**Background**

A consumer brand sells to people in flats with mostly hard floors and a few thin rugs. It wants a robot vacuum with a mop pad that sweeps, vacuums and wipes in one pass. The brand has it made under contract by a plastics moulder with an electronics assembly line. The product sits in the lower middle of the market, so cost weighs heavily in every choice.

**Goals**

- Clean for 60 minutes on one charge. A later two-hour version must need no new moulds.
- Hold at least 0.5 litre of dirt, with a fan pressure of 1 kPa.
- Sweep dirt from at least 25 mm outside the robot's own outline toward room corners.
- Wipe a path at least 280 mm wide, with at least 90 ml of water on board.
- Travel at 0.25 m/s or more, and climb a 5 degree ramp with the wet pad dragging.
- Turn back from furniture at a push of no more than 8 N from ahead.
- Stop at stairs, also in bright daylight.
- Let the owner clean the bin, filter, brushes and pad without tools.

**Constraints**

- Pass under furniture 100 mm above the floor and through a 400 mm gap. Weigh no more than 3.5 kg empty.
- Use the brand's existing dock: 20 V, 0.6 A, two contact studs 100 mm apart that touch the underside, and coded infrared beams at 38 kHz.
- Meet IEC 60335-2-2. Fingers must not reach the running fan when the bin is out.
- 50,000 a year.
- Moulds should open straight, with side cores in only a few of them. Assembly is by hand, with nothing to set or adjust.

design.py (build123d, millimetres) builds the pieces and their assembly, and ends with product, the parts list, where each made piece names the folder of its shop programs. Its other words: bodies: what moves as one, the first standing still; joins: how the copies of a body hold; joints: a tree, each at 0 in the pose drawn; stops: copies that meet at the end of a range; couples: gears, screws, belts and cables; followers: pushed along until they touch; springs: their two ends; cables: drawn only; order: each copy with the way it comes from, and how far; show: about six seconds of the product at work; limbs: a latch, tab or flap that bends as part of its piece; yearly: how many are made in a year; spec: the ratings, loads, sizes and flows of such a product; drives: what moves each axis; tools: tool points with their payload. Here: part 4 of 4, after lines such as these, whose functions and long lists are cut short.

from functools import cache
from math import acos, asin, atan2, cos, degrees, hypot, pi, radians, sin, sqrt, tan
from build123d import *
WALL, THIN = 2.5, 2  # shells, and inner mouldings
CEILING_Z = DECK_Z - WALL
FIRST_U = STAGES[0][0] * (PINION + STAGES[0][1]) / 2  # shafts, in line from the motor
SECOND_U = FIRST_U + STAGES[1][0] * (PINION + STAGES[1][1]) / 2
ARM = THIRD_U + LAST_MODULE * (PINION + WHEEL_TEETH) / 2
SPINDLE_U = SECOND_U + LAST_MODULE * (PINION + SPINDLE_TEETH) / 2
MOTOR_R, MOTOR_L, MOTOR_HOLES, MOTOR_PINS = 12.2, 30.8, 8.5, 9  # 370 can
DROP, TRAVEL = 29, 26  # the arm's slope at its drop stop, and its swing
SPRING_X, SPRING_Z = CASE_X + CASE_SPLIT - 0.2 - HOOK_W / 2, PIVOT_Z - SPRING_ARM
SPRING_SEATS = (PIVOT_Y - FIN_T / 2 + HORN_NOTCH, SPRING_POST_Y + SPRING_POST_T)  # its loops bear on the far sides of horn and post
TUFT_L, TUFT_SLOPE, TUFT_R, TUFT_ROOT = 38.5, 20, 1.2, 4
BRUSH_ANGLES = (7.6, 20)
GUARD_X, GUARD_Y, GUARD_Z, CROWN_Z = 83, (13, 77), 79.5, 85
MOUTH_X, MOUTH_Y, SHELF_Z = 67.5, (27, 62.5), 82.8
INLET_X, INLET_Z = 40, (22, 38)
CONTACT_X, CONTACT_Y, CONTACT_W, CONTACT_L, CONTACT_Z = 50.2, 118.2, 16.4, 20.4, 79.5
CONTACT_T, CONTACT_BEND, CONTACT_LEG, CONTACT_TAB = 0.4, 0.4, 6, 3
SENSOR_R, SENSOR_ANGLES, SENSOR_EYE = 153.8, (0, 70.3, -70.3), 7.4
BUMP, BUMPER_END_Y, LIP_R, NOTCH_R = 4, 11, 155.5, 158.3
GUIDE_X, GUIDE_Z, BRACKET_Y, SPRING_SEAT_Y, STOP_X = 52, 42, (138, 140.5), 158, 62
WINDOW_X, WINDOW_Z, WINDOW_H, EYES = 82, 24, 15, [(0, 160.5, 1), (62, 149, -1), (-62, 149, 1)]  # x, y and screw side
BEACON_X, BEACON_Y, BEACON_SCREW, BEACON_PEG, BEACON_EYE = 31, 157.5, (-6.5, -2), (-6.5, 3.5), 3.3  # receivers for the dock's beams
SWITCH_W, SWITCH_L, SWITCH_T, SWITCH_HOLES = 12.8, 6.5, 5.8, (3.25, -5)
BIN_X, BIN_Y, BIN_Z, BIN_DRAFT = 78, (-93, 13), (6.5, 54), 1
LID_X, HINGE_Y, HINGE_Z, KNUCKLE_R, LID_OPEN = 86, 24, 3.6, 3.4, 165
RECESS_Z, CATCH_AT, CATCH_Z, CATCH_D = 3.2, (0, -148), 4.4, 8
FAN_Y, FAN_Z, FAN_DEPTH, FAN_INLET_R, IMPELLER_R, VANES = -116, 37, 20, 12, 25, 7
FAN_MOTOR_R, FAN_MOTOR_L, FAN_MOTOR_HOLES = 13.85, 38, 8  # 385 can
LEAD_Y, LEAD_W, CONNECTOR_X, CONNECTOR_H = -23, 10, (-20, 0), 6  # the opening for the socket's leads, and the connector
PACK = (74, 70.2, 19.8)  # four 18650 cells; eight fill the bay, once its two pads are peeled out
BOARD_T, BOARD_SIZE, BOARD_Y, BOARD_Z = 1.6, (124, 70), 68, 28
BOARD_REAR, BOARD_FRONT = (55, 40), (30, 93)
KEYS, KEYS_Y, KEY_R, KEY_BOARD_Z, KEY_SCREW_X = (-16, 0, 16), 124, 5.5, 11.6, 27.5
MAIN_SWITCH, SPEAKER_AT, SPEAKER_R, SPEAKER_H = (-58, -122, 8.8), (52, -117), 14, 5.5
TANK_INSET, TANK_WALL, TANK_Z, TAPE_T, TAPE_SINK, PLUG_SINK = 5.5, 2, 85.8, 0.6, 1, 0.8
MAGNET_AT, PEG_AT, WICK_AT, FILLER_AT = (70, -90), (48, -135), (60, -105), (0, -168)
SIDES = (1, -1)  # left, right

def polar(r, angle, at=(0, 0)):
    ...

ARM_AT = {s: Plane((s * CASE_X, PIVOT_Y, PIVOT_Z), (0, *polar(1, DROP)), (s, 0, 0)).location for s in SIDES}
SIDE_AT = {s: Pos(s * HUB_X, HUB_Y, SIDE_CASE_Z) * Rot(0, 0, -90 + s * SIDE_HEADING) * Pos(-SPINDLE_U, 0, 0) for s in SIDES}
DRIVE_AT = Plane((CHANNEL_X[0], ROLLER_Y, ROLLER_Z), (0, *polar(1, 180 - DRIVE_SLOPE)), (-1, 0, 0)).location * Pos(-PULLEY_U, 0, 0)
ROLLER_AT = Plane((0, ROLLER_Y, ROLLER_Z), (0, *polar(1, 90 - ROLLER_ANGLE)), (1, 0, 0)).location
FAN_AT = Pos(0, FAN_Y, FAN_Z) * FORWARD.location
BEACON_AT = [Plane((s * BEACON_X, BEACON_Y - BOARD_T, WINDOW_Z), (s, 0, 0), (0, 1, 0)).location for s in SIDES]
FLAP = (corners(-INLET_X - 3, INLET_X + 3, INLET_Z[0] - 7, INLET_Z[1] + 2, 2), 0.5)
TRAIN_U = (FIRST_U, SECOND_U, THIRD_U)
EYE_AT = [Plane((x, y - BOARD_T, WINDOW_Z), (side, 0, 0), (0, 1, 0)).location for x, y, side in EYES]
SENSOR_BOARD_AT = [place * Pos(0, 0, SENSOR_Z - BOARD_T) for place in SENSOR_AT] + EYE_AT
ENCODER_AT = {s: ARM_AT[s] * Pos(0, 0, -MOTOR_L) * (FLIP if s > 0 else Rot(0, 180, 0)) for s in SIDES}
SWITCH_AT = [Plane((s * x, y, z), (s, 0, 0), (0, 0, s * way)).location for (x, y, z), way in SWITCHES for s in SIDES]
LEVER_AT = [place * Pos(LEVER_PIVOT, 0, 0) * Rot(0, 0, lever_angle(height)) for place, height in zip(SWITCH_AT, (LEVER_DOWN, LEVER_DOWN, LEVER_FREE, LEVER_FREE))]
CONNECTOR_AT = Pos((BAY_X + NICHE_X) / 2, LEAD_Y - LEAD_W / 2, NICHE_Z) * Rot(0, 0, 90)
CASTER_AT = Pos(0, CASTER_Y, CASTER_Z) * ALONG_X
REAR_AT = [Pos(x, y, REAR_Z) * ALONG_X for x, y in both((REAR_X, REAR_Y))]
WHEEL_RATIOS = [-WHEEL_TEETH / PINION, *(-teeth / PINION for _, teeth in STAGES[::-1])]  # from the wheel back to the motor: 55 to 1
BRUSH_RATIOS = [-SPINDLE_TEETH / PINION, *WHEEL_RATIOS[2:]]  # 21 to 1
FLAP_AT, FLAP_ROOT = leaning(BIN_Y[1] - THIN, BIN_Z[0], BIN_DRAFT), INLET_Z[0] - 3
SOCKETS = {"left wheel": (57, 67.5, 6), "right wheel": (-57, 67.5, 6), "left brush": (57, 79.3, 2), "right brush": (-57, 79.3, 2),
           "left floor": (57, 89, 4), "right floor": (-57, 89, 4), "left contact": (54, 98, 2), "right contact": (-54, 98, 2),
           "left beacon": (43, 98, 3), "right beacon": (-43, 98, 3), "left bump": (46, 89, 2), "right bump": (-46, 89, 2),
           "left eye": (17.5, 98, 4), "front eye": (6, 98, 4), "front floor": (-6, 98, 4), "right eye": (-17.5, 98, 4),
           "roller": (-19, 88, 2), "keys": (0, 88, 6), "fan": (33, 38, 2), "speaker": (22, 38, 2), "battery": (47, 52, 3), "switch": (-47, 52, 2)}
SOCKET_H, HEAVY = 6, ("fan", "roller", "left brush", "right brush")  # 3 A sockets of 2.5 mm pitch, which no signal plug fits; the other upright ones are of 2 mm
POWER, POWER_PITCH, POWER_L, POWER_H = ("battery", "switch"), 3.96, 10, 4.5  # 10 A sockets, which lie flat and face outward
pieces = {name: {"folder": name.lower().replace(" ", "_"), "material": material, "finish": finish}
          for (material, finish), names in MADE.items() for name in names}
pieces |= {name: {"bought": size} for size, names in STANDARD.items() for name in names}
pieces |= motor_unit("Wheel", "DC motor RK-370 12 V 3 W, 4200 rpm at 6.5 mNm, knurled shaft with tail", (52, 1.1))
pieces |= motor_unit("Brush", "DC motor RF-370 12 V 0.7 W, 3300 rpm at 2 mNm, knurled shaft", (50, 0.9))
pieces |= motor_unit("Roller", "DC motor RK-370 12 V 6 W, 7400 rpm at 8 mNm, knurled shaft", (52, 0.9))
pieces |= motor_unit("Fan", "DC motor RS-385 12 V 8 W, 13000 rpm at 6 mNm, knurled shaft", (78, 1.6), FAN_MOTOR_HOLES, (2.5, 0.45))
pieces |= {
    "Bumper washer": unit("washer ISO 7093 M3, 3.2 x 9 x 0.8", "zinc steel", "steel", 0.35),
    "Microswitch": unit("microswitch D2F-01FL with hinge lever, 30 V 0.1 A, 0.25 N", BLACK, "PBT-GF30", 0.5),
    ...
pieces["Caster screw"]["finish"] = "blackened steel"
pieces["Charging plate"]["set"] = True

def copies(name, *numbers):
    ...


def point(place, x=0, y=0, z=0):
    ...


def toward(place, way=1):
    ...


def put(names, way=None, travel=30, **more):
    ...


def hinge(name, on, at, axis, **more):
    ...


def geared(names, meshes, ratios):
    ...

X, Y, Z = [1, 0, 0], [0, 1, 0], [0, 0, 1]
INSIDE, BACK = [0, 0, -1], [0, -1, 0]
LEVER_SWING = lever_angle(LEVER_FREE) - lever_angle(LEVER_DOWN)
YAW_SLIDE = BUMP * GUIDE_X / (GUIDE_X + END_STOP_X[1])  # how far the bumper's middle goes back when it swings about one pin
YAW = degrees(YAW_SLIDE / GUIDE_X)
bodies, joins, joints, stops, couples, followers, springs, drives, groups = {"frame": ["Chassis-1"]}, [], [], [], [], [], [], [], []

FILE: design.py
for k, (s, side) in enumerate(zip(SIDES, ("left", "right")), 1):
    # wheel module
    arm, out, inboard = f"{side} arm", [s, 0, 0], [-s, 0, 0]
    case, cover, hood = (f"{side.title()} {name}-1" for name in ("gear case", "gear cover", "hood"))
    pins, case_screws = (copies(name, 3 * k - 2, 3 * k - 1, 3 * k) for name in ("Gear pin", "Case screw"))
    motor_screws = copies("Motor screw", 2 * k - 1, 2 * k)
    train = [f"{side} wheel", *(f"{side} wheel {name}" for name in ("third gear", "second gear", "first gear", "rotor"))]
    wheels = [f"{name}-{k}" for name in ("Wheel gear", "Third gear", "Second gear", "First gear", "Motor pinion")]
    bodies[arm] = [case, cover, f"Wheel motor-{k}", f"Encoder board-{k}", f"Bearing outer ring-{k}", f"Bush-{k}", *pins, *case_screws, *motor_screws]
    bodies |= {name: [wheel] for name, wheel in zip(train, wheels)}
    bodies[train[0]] += [f"{name}-{k}" for name in ("Wheel hub", "Tyre", "Wheel screw", "Bearing inner ring")]
    bodies[train[-1]] += [f"Wheel rotor-{k}", f"Encoder magnet-{k}"]
    joints.append(hinge(arm, "frame", point(ARM_AT[s]), X, range=[-TRAVEL, 0]))
    joints += [hinge(name, arm, point(ARM_AT[s], u), X) for name, u in zip(train, (ARM, *TRAIN_U[::-1], 0))]
    stops += [{"joint": arm, "at": end, "between": [case, hood]} for end in (-TRAVEL, 0)]
    couples += geared(train, [[b, a] for a, b in zip(wheels, wheels[1:])], WHEEL_RATIOS)
    drives.append({"joint": train[0], "by": [f"Wheel motor-{k}", f"Wheel rotor-{k}"], "rated": 0.25, "peak": 0.9, "speed": 455})
    springs.append({"copy": f"Wheel spring-{k}", "from": [arm, [s * SPRING_X, SPRING_SEATS[0], SPRING_Z]], "to": ["frame", [s * SPRING_X, SPRING_SEATS[1], SPRING_Z]]})
    # The cover holds the other end of each gear pin; bearing and bushes are shut in by lip, flange and shoulder
    joins += [[pin, case, "press"] for pin in pins]
    joins += [[f"Bearing outer ring-{k}", case, "press"], [f"Bearing inner ring-{k}", wheels[0], "press"], [f"Bush-{k}", cover, "press"],
              [wheels[-1], f"Wheel rotor-{k}", "press"], [f"Encoder magnet-{k}", f"Wheel rotor-{k}", "press"],
              [f"Encoder board-{k}", f"Wheel motor-{k}", "solder"], [f"Tyre-{k}", f"Wheel hub-{k}", "glue"]]
    groups += [{"group": f"{side} gear cover", "steps": [put(cover), put(f"Bush-{k}", inboard, 12)]},
               {"group": f"{side} wheel", "steps": [put(f"Wheel hub-{k}"), put(f"Tyre-{k}", inboard)]},
               {"group": arm, "steps": [
                   put(case), put([f"Bearing outer ring-{k}", f"Bearing inner ring-{k}"], out), put(pins, out),
                   put([f"Wheel motor-{k}", f"Wheel rotor-{k}"], inboard, 45), put(motor_screws, out), put(wheels[4], out), put(wheels[3], out),
                   put(wheels[0], out, 40), put(wheels[2], out), put(wheels[1], out), put(f"@{side} gear cover", out), put(case_screws, out),
                   put(f"@{side} wheel", inboard), put(f"Wheel screw-{k}", inboard), put(f"Encoder board-{k}", inboard), put(f"Encoder magnet-{k}", inboard)]}]

    # drop switch and bumper switch
    for n, name, swing, presser in ((k, f"{side} drop switch", [0, LEVER_SWING], case), (k + 2, f"{side} bump switch", [-LEVER_SWING, 0], "Bumper-1")):
        bodies[name] = [f"Switch lever-{n}"]
        joints.append(hinge(name, "frame", point(LEVER_AT[n - 1]), toward(LEVER_AT[n - 1]), range=swing))
        followers.append({"joint": name, "between": [f"Switch lever-{n}", presser], "toward": 1})
    stops.append({"joint": "bumper.turn", "at": -s * YAW, "between": ["Bumper-1", hood]})
    groups.append({"group": f"{side} bumper screw", "steps": [put(f"Bumper screw-{k}"), put(f"Bumper washer-{k}", Y, 12)]})
    springs.append({"copy": f"Bumper spring-{k}", "from": ["frame", [s * GUIDE_X, BRACKET_Y[1], GUIDE_Z]], "to": ["bumper", [s * GUIDE_X, SPRING_SEAT_Y, GUIDE_Z]]})

    # side brush
    case, arms, tufts = f"Brush case-{k}", f"{side.title()} brush arms-1", copies("Tuft", 2 * k - 1, 2 * k)
    pins, motor_screws = copies("Gear pin", 2 * k + 5, 2 * k + 6), copies("Motor screw", 2 * k + 3, 2 * k + 4)
    train = [f"{side} brush", *(f"{side} brush {name}" for name in ("second gear", "first gear", "rotor"))]
    wheels = [f"Brush spindle-{k}", *(f"{name}-{k + 2}" for name in ("Second gear", "First gear", "Motor pinion"))]
    bodies |= {name: [wheel] for name, wheel in zip(train, wheels)}
    bodies[train[0]] += [f"Brush hub-{k}", arms, *tufts]
    bodies[train[-1]].append(f"Brush rotor-{k}")
    joints += [hinge(name, "frame", point(SIDE_AT[s], u), Z) for name, u in zip(train, (SPINDLE_U, SECOND_U, FIRST_U, 0))]
    couples += geared(train, [[b, a] for a, b in zip(wheels, wheels[1:])], BRUSH_RATIOS)
    drives.append({"joint": train[0], "by": [f"Brush motor-{k}", f"Brush rotor-{k}"], "rated": 0.03, "peak": 0.12, "speed": 960})
    joins += [[pin, case, "press"] for pin in pins] + [[arms, name, "overmould"] for name in tufts] + [[f"Brush hub-{k}", arms, "press"]]
    joins += [[f"Bush-{2 * k + 1}", case, "press"], [f"Bush-{2 * k + 2}", f"Brush case cover-{k}", "press"],
              [wheels[-1], f"Brush rotor-{k}", "press"], [f"Brush hub-{k}", wheels[0], "snap"]]
    tuft_ways = [[*polar(1, BRUSH_ANGLES[k - 1] + a), tan(radians(TUFT_SLOPE))] for a in (0, 180)]
    groups += [{"group": f"{side} brush cover", "steps": [put(f"Brush case cover-{k}"), put(f"Bush-{2 * k + 2}", INSIDE, 12)]},
               {"group": f"{side} brush drive", "steps": [
                   put(case), put([*pins, f"Bush-{2 * k + 1}"], Z), put([f"Brush motor-{k}", f"Brush rotor-{k}"], INSIDE), put(motor_screws, Z),
                   put(wheels[3], Z), put(wheels[2], Z), put(wheels[1], Z), put(wheels[0], Z), put(f"@{side} brush cover", Z),
                   put(copies("Gearbox screw", 2 * k - 1, 2 * k), Z)]},
               # the arms are moulded over the tufts, not fitted with them
               {"group": f"{side} brush", "steps": [put(arms), *(put(name, way, 8) for name, way in zip(tufts, tuft_ways)), put(f"Brush hub-{k}", Z, 15)]}]

    # rear roller
    bodies[f"{side} rear roller"] = [f"Rear roller-{k}"]
    joints.append(hinge(f"{side} rear roller", "frame", point(REAR_AT[k - 1]), X))
    groups.append({"group": f"{side} rear roller", "steps": [put(f"Rear roller-{k}"), put(f"Rear pin-{k}", X)]})
    joins.append([f"Charging plate-{k}", "Chassis-1", "stake"])  # its two tabs are folded over
    joins += [[f"{side.title()} insert-1", "Chassis-1", "snap"],
              [f"Magnet-{k}", "Chassis-1", "glue"], [f"Magnet-{k + 2}", "Tank-1", "glue"],
              [f"Magnet-{k + 2}", f"Magnet-{k}", "magnet"], [f"Wick plug-{k}", "Tank base-1", "press"], [f"Wick-{k}", f"Wick plug-{k}", "press"],
              [f"Hook tape-{k}", "Tank base-1", "glue"], [f"Loop tape-{k}", "Cloth-1", "sew"],
              [f"Wing hook tape-{k}", "Tank base-1", "glue"], [f"Wing loop tape-{k}", "Cloth-1", "sew"]]

STRIPS = copies("Roller blade", 1, 2, 3) + copies("Bristle strip", 1, 2, 3)
bodies |= {
    "roller": ["Roller core-1", "Roller socket-1", "Roller journal-1", "Roller pulley-1", *STRIPS],
    "belt gear": ["Belt gear-1"], "roller rotor": ["Roller rotor-1", "Motor pinion-5"], "fan": ["Fan rotor-1", "Impeller-1"],
    "caster roller": ["Caster roller-1"],
    "bumper": ["Bumper-1", "Bumper window-1", *copies("Bumper washer", 1, 2), *copies("Bumper screw", 1, 2),
               *copies("Sensor board", 4, 5, 6), *copies("Beacon board", 1, 2), *copies("Sensor screw", *range(4, 9)), *copies("Baffle", *range(1, 6))],
    "lid": ["Lid-1", "Catch magnet-2"],
    "bin": ["Bin-1", "Bin cover-1", "Flap-1", "Filter frame-1", "Filter-1", "Filter seal-1"],
}
joints += [
    hinge("roller", "frame", point(ROLLER_AT), X), hinge("belt gear", "frame", point(DRIVE_AT, FIRST_U), X), hinge("roller rotor", "frame", point(DRIVE_AT), X),
    hinge("fan", "frame", point(FAN_AT), Y), hinge("caster roller", "frame", point(CASTER_AT), X),
    {"name": "bumper", "type": "turn-slide", "on": "frame", "moves": "bumper", "at": [0, sum(BRACKET_Y) / 2, GUIDE_Z], "axis": BACK, "about": Z,
     "range": {"slide": [0, BUMP], "turn": [-YAW, YAW]}, "after": {"bumper.slide": YAW_SLIDE}},
    hinge("lid", "frame", [0, HINGE_Y, HINGE_Z], X, range=[0, LID_OPEN], holds_by="hand", lifted=True),  # two magnets keep it shut
    {"name": "bin", "type": "slide", "on": "frame", "moves": "bin", "at": [0, sum(BIN_Y) / 2, BIN_Z[1]], "axis": INSIDE, "range": [0, BIN_Z[1] + 5],
     "after": {"lid": LID_OPEN}, "comes_out": True, "lifted": True, "holds_by": ["Bin-1", "Duct gasket-1"]},
]
stops += [{"joint": "bumper.slide", "at": 0, "between": ["Bumper washer-1", "Chassis-1"]}, {"joint": "bumper.slide", "at": BUMP, "between": ["Bumper-1", "Chassis-1"]},
          *({"joint": "lid", "at": end, "between": ["Lid-1", "Top shell-1"]} for end in (0, LID_OPEN)),
          {"joint": "bin", "at": 0, "between": ["Bin-1", "Chassis-1"]}]
couples += [{"follows": "belt gear", "drive": "roller", "between": ["Belt gear-1", "Roller pulley-1"], "belt": "Belt-1"},
            {"follows": "roller rotor", "drive": "belt gear", "ratio": WHEEL_RATIOS[-1], "between": ["Motor pinion-5", "Belt gear-1"]}]
drives += [{"joint": "roller", "by": ["Roller motor-1", "Roller rotor-1"], "rated": 0.04, "peak": 0.17, "speed": 7200},
           {"joint": "fan", "by": ["Fan motor-1", "Fan rotor-1"], "rated": 0.006, "peak": 0.035, "speed": 78000}]
joins += [[name, "Chassis-1", "glue"] for name in ("Label-1", *copies("Sensor pane", *range(1, 7)), *copies("Pack pad", 1, 2), "Battery socket-1")]
LOOKOUTS = copies("Sensor board", 4, 5, 6) + copies("Beacon board", 1, 2)
joins += [[f"Baffle-{k}", board, "glue"] for k, board in enumerate(LOOKOUTS, 1)]
joins += [[name, "Guard-1", "glue"] for name in copies("Scoop", 1, 2, 3)]
joins += [
    ["Bush-7", "Drive case-1", "press"], ["Bush-8", "Drive cover-1", "press"],
    ["Belt gear pin-1", "Drive case-1", "press"], ["Motor pinion-5", "Roller rotor-1", "press"],
    ["Roller socket-1", "Roller core-1", "glue"], ["Roller journal-1", "Roller core-1", "glue"], ["Guard-1", "Chassis-1", "snap"],
    ["Impeller-1", "Fan rotor-1", "press"], ["Fan sleeve-1", "Fan motor-1", "press"], ["Fan strap-1", "Fan sleeve-1", "clamp"],
    ["Fan gasket-1", "Fan housing-1", "glue"], ["Duct gasket-1", "Roller housing-1", "glue"], ["Bumper window-1", "Bumper-1", "glue"],
    ["Speaker-1", "Top shell-1", "glue"], ["Faceplate-1", "Top shell-1", "glue"], ["Catch magnet-1", "Top shell-1", "glue"], ["Catch magnet-2", "Lid-1", "glue"],
    ["Main switch-1", "Top shell-1", "snap"], ["Bin cover-1", "Bin-1", "snap"], ["Flap-1", "Bin-1", "glue"],
    ["Filter-1", "Filter frame-1", "glue"], ["Filter seal-1", "Filter frame-1", "glue"],
    ["Tank base-1", "Tank-1", "weld"], ["Filler cap-1", "Tank-1", "press"], ["Hem-1", "Cloth-1", "sew"], ["Tag-1", "Hem-1", "sew"],
]

RIGHT = [-1, 0, 0]
groups += [
    {"group": "drive cover", "steps": [put("Drive cover-1"), put("Bush-8", X, 12)]},
    {"group": "roller drive", "steps": [
        put("Drive case-1"), put(["Belt gear pin-1", "Bush-7"], RIGHT), put(["Roller motor-1", "Roller rotor-1"], X), put(copies("Motor screw", 9, 10), RIGHT),
        put("Motor pinion-5", RIGHT), put("Belt gear-1", RIGHT), put("Belt-1", RIGHT), put("Roller pulley-1", RIGHT), put("@drive cover", RIGHT),
        put(copies("Gearbox screw", 5, 6), RIGHT)]},
    {"group": "cleaning head", "steps": [put("Roller housing-1"), put("@roller drive", RIGHT, 45), put(copies("Drive screw", 1, 2), RIGHT), put("Duct gasket-1", BACK, 10)]},
    {"group": "roller", "steps": [put("Roller core-1"), put(STRIPS, X, 135), put("Roller socket-1", RIGHT, 12), put("Roller journal-1", X, 12), put("Idle cap-1", X, 12)]},
    {"group": "guard", "steps": [put("Guard-1"), *(put(name, Z, 10) for name in copies("Scoop", 1, 2, 3))]},
    {"group": "caster", "steps": [put("Caster roller-1"), put("Caster pin-1", X)]},
    {"group": "fan", "steps": [
        put("Fan cover-1"), put(["Fan motor-1", "Fan rotor-1"], BACK), put(copies("Fan motor screw", 1, 2), Y), put("Impeller-1", Y), put("Fan housing-1", Y),
        put(copies("Fan screw", 1, 2, 3), BACK, 15), put("Fan gasket-1", Y, 10), put("Fan sleeve-1", BACK, 35)]},
    *({"group": f"eye {k}", "steps": [put(board), put(f"Baffle-{k}", Y, 10)]} for k, board in enumerate(LOOKOUTS, 1)),
    {"group": "bumper", "steps": [put("Bumper-1"), put("Bumper window-1", BACK), *(put(f"@eye {k}", BACK) for k in range(1, 6)),
                                  put(copies("Sensor screw", *range(4, 9)), BACK), put(copies("Bumper spring", 1, 2), BACK)]},
    {"group": "filter", "steps": [put("Filter frame-1"), put("Filter-1", Y, 10), put("Filter seal-1", in_place="wound")]},
    {"group": "bin", "steps": [put("Bin-1"), put("Flap-1", path=[[0, -10, 0], [0, 0, -45]]), put("@filter", INSIDE, 55), put("Bin cover-1", INSIDE, 15)]},
    {"group": "lid", "steps": [put("Lid-1"), put("Catch magnet-2", Z, 10)]},
    # The bin really goes in last of all, under the opened lid
    {"group": "top", "steps": [
        put("Top shell-1"), put(["Main switch-1", "Catch magnet-1", "Faceplate-1"], INSIDE), put(["Keypad-1", "Speaker-1"], Z, 45), put("Key board-1", Z, 45),
        put(copies("Key board screw", 1, 2), Z, 45), put("@bin", INSIDE, 60), put("@lid", INSIDE, 15),
        *(put(f"Lid pin-{k}", path=[[s * 12.5, 0, 0], [0, 0, 55]]) for k, s in enumerate(SIDES, 1)),
        put(copies("Hinge keeper", 1, 2), Z, 55), put(copies("Keeper screw", 1, 2), Z, 55)]},
    {"group": "cloth", "steps": [put("Cloth-1"), put([*copies("Loop tape", 1, 2), *copies("Wing loop tape", 1, 2)], INSIDE, 5),
                                 put("Hem-1", in_place="threaded"), put("Tag-1", INSIDE, 5)]},
    {"group": "mop", "steps": [
        put("Tank-1"), put("Tank base-1", Z, 10), put([*copies("Magnet", 3, 4), "Filler cap-1"], INSIDE, 10), put(copies("Wick plug", 1, 2), Z, 10),
        put([*copies("Wick", 1, 2), *copies("Hook tape", 1, 2), *copies("Wing hook tape", 1, 2)], Z, 10), put("@cloth", Z, 10)]},
]
order = [
    *groups, put("Chassis-1"), put([*copies("Charging plate", 1, 2), *copies("Magnet", 1, 2), "Label-1"], Z, 15),
    put(copies("Sensor pane", *range(1, 7)), INSIDE, 60), put(copies("Sensor board", 1, 2, 3), INSIDE, 45), put(copies("Sensor screw", 1, 2, 3), INSIDE, 45),
    put("@caster", Z, 40), put("Caster plate-1", Z, 20), put(copies("Caster screw", 1, 2), Z, 15),
    *(put(f"@{side} rear roller", INSIDE, 65) for side in ("left", "right")), put(copies("Roller holder", 1, 2), INSIDE, 60), put(copies("Holder screw", 1, 2, 3, 4), INSIDE, 60),
    *(put(f"@{side} arm", INSIDE, 120) for side in ("left", "right")), put(["Left hood-1", "Right hood-1"], INSIDE, 60), put(copies("Hood screw", *range(1, 7)), INSIDE, 55),
    *(put([f"Microswitch-{n}", f"Switch lever-{n}"], INSIDE, 45) for n in range(1, 5)), put(copies("Switch screw", 1, 2, 3, 4), INSIDE, 45),
    put(copies("Wheel spring", 1, 2), INSIDE), put("@bumper", Y, 170), *(put(f"@{side} bumper screw", BACK, 12) for side in ("left", "right")),
    *(put(f"@{side} brush drive", INSIDE, 85) for side in ("left", "right")), put(copies("Brush case screw", 1, 2, 3, 4), INSIDE, 70),
    put("@cleaning head", INSIDE, 85), put(copies("Housing screw", 1, 2, 3, 4), INSIDE, 75),
    put("@fan", INSIDE, 80), put("Fan strap-1", INSIDE, 40), put(copies("Strap screw", 1, 2), INSIDE, 45),
    put("Main board-1", INSIDE), put(copies("Board screw", 1, 2, 3, 4), INSIDE, 35),
    put("Left insert-1", X, 25), put("Right insert-1", RIGHT, 25),
    put("@top", INSIDE, 60), put(copies("Shell screw", *range(1, 9)), Z, 70),
    put(copies("Pack pad", 1, 2), Z), put("Battery-1", Z), put(["Battery socket-1", "Battery plug-1"], Z),
    put("Battery cover-1", Z, 15), put(copies("Cover screw", 1, 2, 3, 4), Z, 15),
    put("@roller", path=[[3.9, 0, 0], [0, 0, 45]]),
    put("@guard", turn={"at": [0, GUARD_Y[1], GUARD_Z], "axis": X, "angle": -25}, path=[[0, -1, 0.5], [0, 0, 20]]),
    *(put(f"@{side} brush", Z, 25) for side in ("left", "right")), put("@mop", Z, 45),
]


def harness(d, colour, corners, end=None):
    """Straight runs with round bends; end lies on a moving body."""
    run = [Vector(c) for c in corners]
    ways = [(b - a).normalized() for a, b in zip(run, run[1:])]
    marks = [(run[0], ways[0])]
    for corner, come, go in zip(run[1:], ways, ways[1:]):
        reach = 3.2 * d * tan(radians(come.get_angle(go)) / 2)
        marks += [(corner - come * reach, come), (corner + go * reach, go)]
    through = [["frame", [round(v, 2) for v in at], [round(v, 4) for v in way]] for at, way in (*marks, (run[-1], ways[-1]))]
    return {"d": d, "finish": f"{colour} plastic", "through": through + ([end] if end else [])}


def cable(d, colour, socket, pin, level, corners, end=None):
    """From a pin of a socket of the main board up to a level, and on."""
    x, y, pins = SOCKETS[socket]
    off = (pin - (pins + 1) / 2) * (2.5 if socket in HEAVY else 2)
    x, y = (x, y + off) if abs(x) > BOARD_REAR[0] else (x - off, y)
    return harness(d, colour, ((x, y, BOARD_Z - BOARD_T - SOCKET_H), (x, y, level), *corners), end)


def power_pin(socket, pin):
    """Where a wire is crimped to its contact, in the plug of a socket that lies flat."""
    x, y, pins = SOCKETS[socket]
    s = 1 if x > 0 else -1
    return x + s * POWER_L, y - s * (pin - (pins + 1) / 2) * POWER_PITCH, BOARD_Z - BOARD_T - POWER_H


# Wires: pin on the main board, place in the bundle and at the far end, colour
LEADS = ((1, 1, "red"), (2, -1, "black"))
THREE_LEADS = ((1, 1.5, "red"), (2, 0, "white"), (3, -1.5, "black"))
SENSOR_LEADS = ((1, 2.25, "red"), (2, 0.75, "yellow"), (3, -0.75, "white"), (4, -2.25, "black"))
WHEEL_LEADS = ((1, 2, "red"), (6, 1, "black"), (4, 0, "yellow"), (3, -1, "orange"), (2, -2, "green"))
KEY_LEADS = tuple(zip(range(1, 7), range(5, -6, -2), ("red", "white", "yellow", "green", "blue", "black")))
TERMINAL, PIN_Y, PLUG_Z = -MOTOR_L - 3, SWITCH_L + 3.45, -4.2
cables = []
for k, (s, side) in enumerate(zip(SIDES, ("left", "right"))):
    for pin, w, colour in WHEEL_LEADS:
        plug = point(ENCODER_AT[s], 2 * w, 21, BOARD_T + 2.5)
        cables.append(cable(1, colour, f"{side} wheel", pin, 12, [(s * (92.5 + 1.1 * w), 50 + 1.5 * w, 12), (s * (92.5 + 1.1 * w), 8, 12)],
                            [f"{side} arm", plug, [0, *polar(1, 90 + DROP)]]))
    for pin, w, colour in SENSOR_LEADS:
        x, y, z = point(SENSOR_BOARD_AT[k + 1], w, 0, PLUG_Z)
        cables += [
            cable(0.9, colour, f"{side} floor", pin, 13.5, [(s * 139, 55 - w, 13.5), (x, y, 50), (x, y, z)]),
            cable(0.9, colour, f"{side} eye", pin, 11.5, [(s * 62 + w, 108.5 - s * w / 2, 11.5), (s * 62 + w, 118, 15)],
                  ["bumper", point(EYE_AT[k + 1], w, 0, PLUG_Z), Y])]
    for pin, w, colour in THREE_LEADS:
        cables.append(cable(0.9, colour, f"{side} beacon", pin, 15.5, [(s * 44 + w, 107, 15.5), (s * 44 + w, 122, WINDOW_Z)],
                            ["bumper", point(BEACON_AT[k], BEACON_EYE + w, 0, PLUG_Z), Y]))
    # A charging plate's wire is on pin 2, which is ground if its plug is put into a bump switch's socket
    cables.append(cable(1.4, LEADS[k][2], f"{side} contact", 2, 15, [(s * CONTACT_X, 110, 15), (s * CONTACT_X, 110, CEILING_Z - CONTACT_T)]))
    for pin, w, colour in LEADS:
        x, y, z = point(SIDE_AT[s], s * w * MOTOR_PINS, 0, TERMINAL)  # crossed on the right, so that both brushes sweep inward
        (drop_x, drop_y, drop_z), (bump_x, bump_y, bump_z) = (point(SWITCH_AT[n], 2.5 * (w - 1), -PIN_Y) for n in (k, k + 2))
        cables += [
            cable(1.2, colour, f"{side} brush", pin, 10, [(x, y, 10), (x, y, z)]),
            cable(1, "blue", f"{side} wheel", 7 - pin, 15, [(s * (97 + 0.6 * w), 58 + w, 15), (s * (97 + 0.6 * w), w - 24, 15), (drop_x, w - 24, 15),
                                                           (drop_x, -35, drop_z), (drop_x, drop_y, drop_z)]),
            cable(1, "blue", f"{side} bump", pin, 17, [(s * (145 + w), 29 + w, 17), (s * (145 + w), 5, 17), (bump_x, bump_y - 5, 17),
                                                      (bump_x, bump_y - 5, bump_z), (bump_x, bump_y, bump_z)])]
# The leads of main switch, speaker and keys lie in folds, so that they are plugged in with the top shell held 120 mm above the chassis
for pin, w, colour in LEADS:
    x, y, z = point(DRIVE_AT, w * MOTOR_PINS, 0, TERMINAL)
    tail, switch_x, switch = FAN_Y - FAN_MOTOR_L - 3, MAIN_SWITCH[0] + 3.5 * w, power_pin("switch", pin)
    speaker = (SPEAKER_AT[0] + 2.5 * w, SPEAKER_AT[1] + 10.5)
    fold = [(switch[1], switch[2]), (-70, switch[2]), (-70, 34), (10, 34), (10, 46), (-103, 46)]
    cables += [
        cable(1.3, colour, "roller", pin, 9.3, [(w - 25, 107, 9.3), (w - 25, 107, z), (w - 22, y, z), (x, y, z)]),
        cable(1.3, colour, "fan", pin, 15.5, [(44, 41 - w, 15.5), (84 - w, 41 - w, 15.5), (84 - w, -102, 15.5), (28, tail - 6 + w, FAN_Z),
                                              (w * MOTOR_PINS, tail - 6 + w, FAN_Z), (w * MOTOR_PINS, tail, FAN_Z)]),
        cable(0.9, colour, "speaker", pin, 17.4, [(40, 44 - w / 2, 17.4), (86.5 - w / 2, 44 - w / 2, 17.4), (86.5 - w / 2, w - 100, 17.4),
                                                  (86.5 - w / 2, w - 100, 50), (*speaker, 50), (*speaker, RECESS_Z + WALL + 3.5)]),
        harness(1.6, "red", [switch, *((w - 85, *at) for at in fold), (switch_x, MAIN_SWITCH[1], fold[-1][1]), (switch_x, MAIN_SWITCH[1], MAIN_SWITCH[2] + 17.1)])]
key_z = KEY_BOARD_Z + BOARD_T + 2.5
cables += [cable(0.9, colour, "keys", pin, 17, [(w, 34, 17), (w, 34, 10), (w, 100, 10), (w, 107, key_z), (w, KEYS_Y - 12, key_z)]) for pin, w, colour in KEY_LEADS]
for pin, w, colour in THREE_LEADS:
    start, lane, d = power_pin("battery", pin), 88 + 1.1 * w, 1.6 if w else 1
    (x, plug_y, z), socket = (point(CONNECTOR_AT, end, -1.5 * w, CONNECTOR_H / 2) for end in CONNECTOR_X)
    rise_y, pack_y = LEAD_Y + 0.2, plug_y - 7.5 - 1.5 * w
    cables += [harness(d, colour, [start, (lane, *start[1:]), (lane, rise_y, 36), (x, rise_y, z), socket]),
               harness(d, colour, [(x, plug_y, z), (x, pack_y, z), (PACK[0] / 2 - 0.5, pack_y, z)])]
for pin, w, colour in SENSOR_LEADS:
    lane = SOCKETS["front eye"][0]
    cables += [
        cable(0.9, colour, "front eye", pin, 17.3, [(lane + w, 104, 17.3), (lane + w, 113, WINDOW_Z), (lane + w, 128, WINDOW_Z)],
              ["bumper", point(EYE_AT[0], w, 0, PLUG_Z), Y]),
        cable(0.9, colour, "front floor", pin, 17.3, [(w - lane, 104, 17.3), (w - lane, 133, 39), (w, SENSOR_R, 42), point(SENSOR_BOARD_AT[0], w, 0, PLUG_Z)])]

product = {
    "name": "Hybrid robot vacuum with mop pad",
    "yearly": 50000,
    "pieces": pieces,
    "bodies": bodies,
    "joins": joins,
    "joints": joints,
    "stops": stops,
    "couples": couples,
    "followers": followers,
    "springs": springs,
    # The flap is glued along its upper edge, and the suction draws it open
    "limbs": [{"name": "flap", "of": "Flap-1", "box": [[-INLET_X - 4, FLAP_ROOT, -1], [INLET_X + 4, INLET_Z[1] + 3, 2]],
               "at": point(FLAP_AT, 0, FLAP_ROOT, FLAP[1]), "axis": X, "range": [0, 60]}],
    "drives": drives,
    "tools": [{"on": "Bin-1", "at": [0, sum(BIN_Y) / 2, sum(BIN_Z) / 2], "payload_kg": 0.2},
              {"on": "Tank-1", "at": [0, MAGNET_AT[1], TANK_Z - 3], "payload_kg": 0.15}],
    # Rails: pack 12.8 V, through the slow 5 A fuse F1, 10 A plugs and the main switch, which cuts all drives.
    #   At work the motors run at part load and draw 1.3 A, which is the hour on 1400 mAh: fan 0.5 (3 mNm), roller 0.38 (4 mNm),
    #   wheels 2 x 0.12, brushes 2 x 0.05, logic 0.04. All at their ratings they draw 2.7 A; they start in turn, and peak at 5.8 A.
    #   3.3 V 0.25 A comes from the converter U2, which pack or dock feeds. Asleep, with the sensors' rail off, the robot takes 0.4 mA.
    #   Dock 20 V 0.6 A, from the charging plates: the charger U3 gives 0.67 A up to 14.3 V, watches the pack's thermistor,
    #   and wakes a pack that has cut off, all without the controller U1. It has a blocking diode of its own, so the pack can't feed U2 through it.
    # Wheel motors (1.1 A stalled): H-bridges U4 and U5, 3.6 A, by the five-wire wheel harnesses, which also carry each Hall encoder's supply and signal.
    # Side brushes (0.3 A stalled), fan (4.8 A stalled, held under 2.5 A by a soft start) and roller (2.8 A stalled): low-side switches of 5.7 A with
    #   flyback diodes, by the red and black pairs. Each has a shunt, by which U1 stops it when it jams, and the fan when the bin is out.
    # Floor sensors and eyes: four wires each. U1 pulses their diodes and takes the echo as the difference of lit and dark, so that daylight
    #   drops out and a dazzled floor sensor reads as a drop. Dock beacon receivers: inputs of U1, by three wires each.
    # Drop and bump switches: inputs of U1, by the blue pairs; a dropped wheel stops the drives.
    # Speaker: a transistor on 3.3 V. Keys and the remote's receiver: inputs of U1, by the six key wires.
    "cables": cables,
    "order": order,
    "show": [
        {"move": {"left arm": -TRAVEL, "right arm": -TRAVEL}, "seconds": 0.8},
        {"move": {"left wheel": 540, "right wheel": 540, "roller": 1800, "fan": 5400, "left brush": 900, "right brush": -900,
                  "caster roller": 1460, "left rear roller": 720, "right rear roller": 720}, "seconds": 2.4, "steady": True},
        {"move": {"bumper.slide": BUMP}, "seconds": 0.3},
        {"move": {"bumper.slide": 0, "left wheel": 420, "right wheel": 420}, "seconds": 0.6},
        {"move": {"left wheel": 720, "right wheel": 120, "roller": 2880, "fan": 8640, "left brush": 1440, "right brush": -1440}, "seconds": 1.4, "steady": True},
        {"move": {"bumper.slide": YAW_SLIDE, "bumper.turn": -YAW}, "seconds": 0.3},
        {"move": {"bumper.slide": 0, "bumper.turn": 0, "left arm": 0, "right arm": 0}, "seconds": 0.7},
    ],
    "spec": {"grams": 3000, "volts": 12.8, "watts": 18, "run_hours": 1, "flows": [
        {"of": "air", "bar": 0.01, "in": [20, MOUTH_Y[0] + 2, GUARD_Z], "out": [40, FAN_Y + FAN_DEPTH / 2, FAN_Z + 23], "open": {"flap": 60}, "bore": 8}]},
}
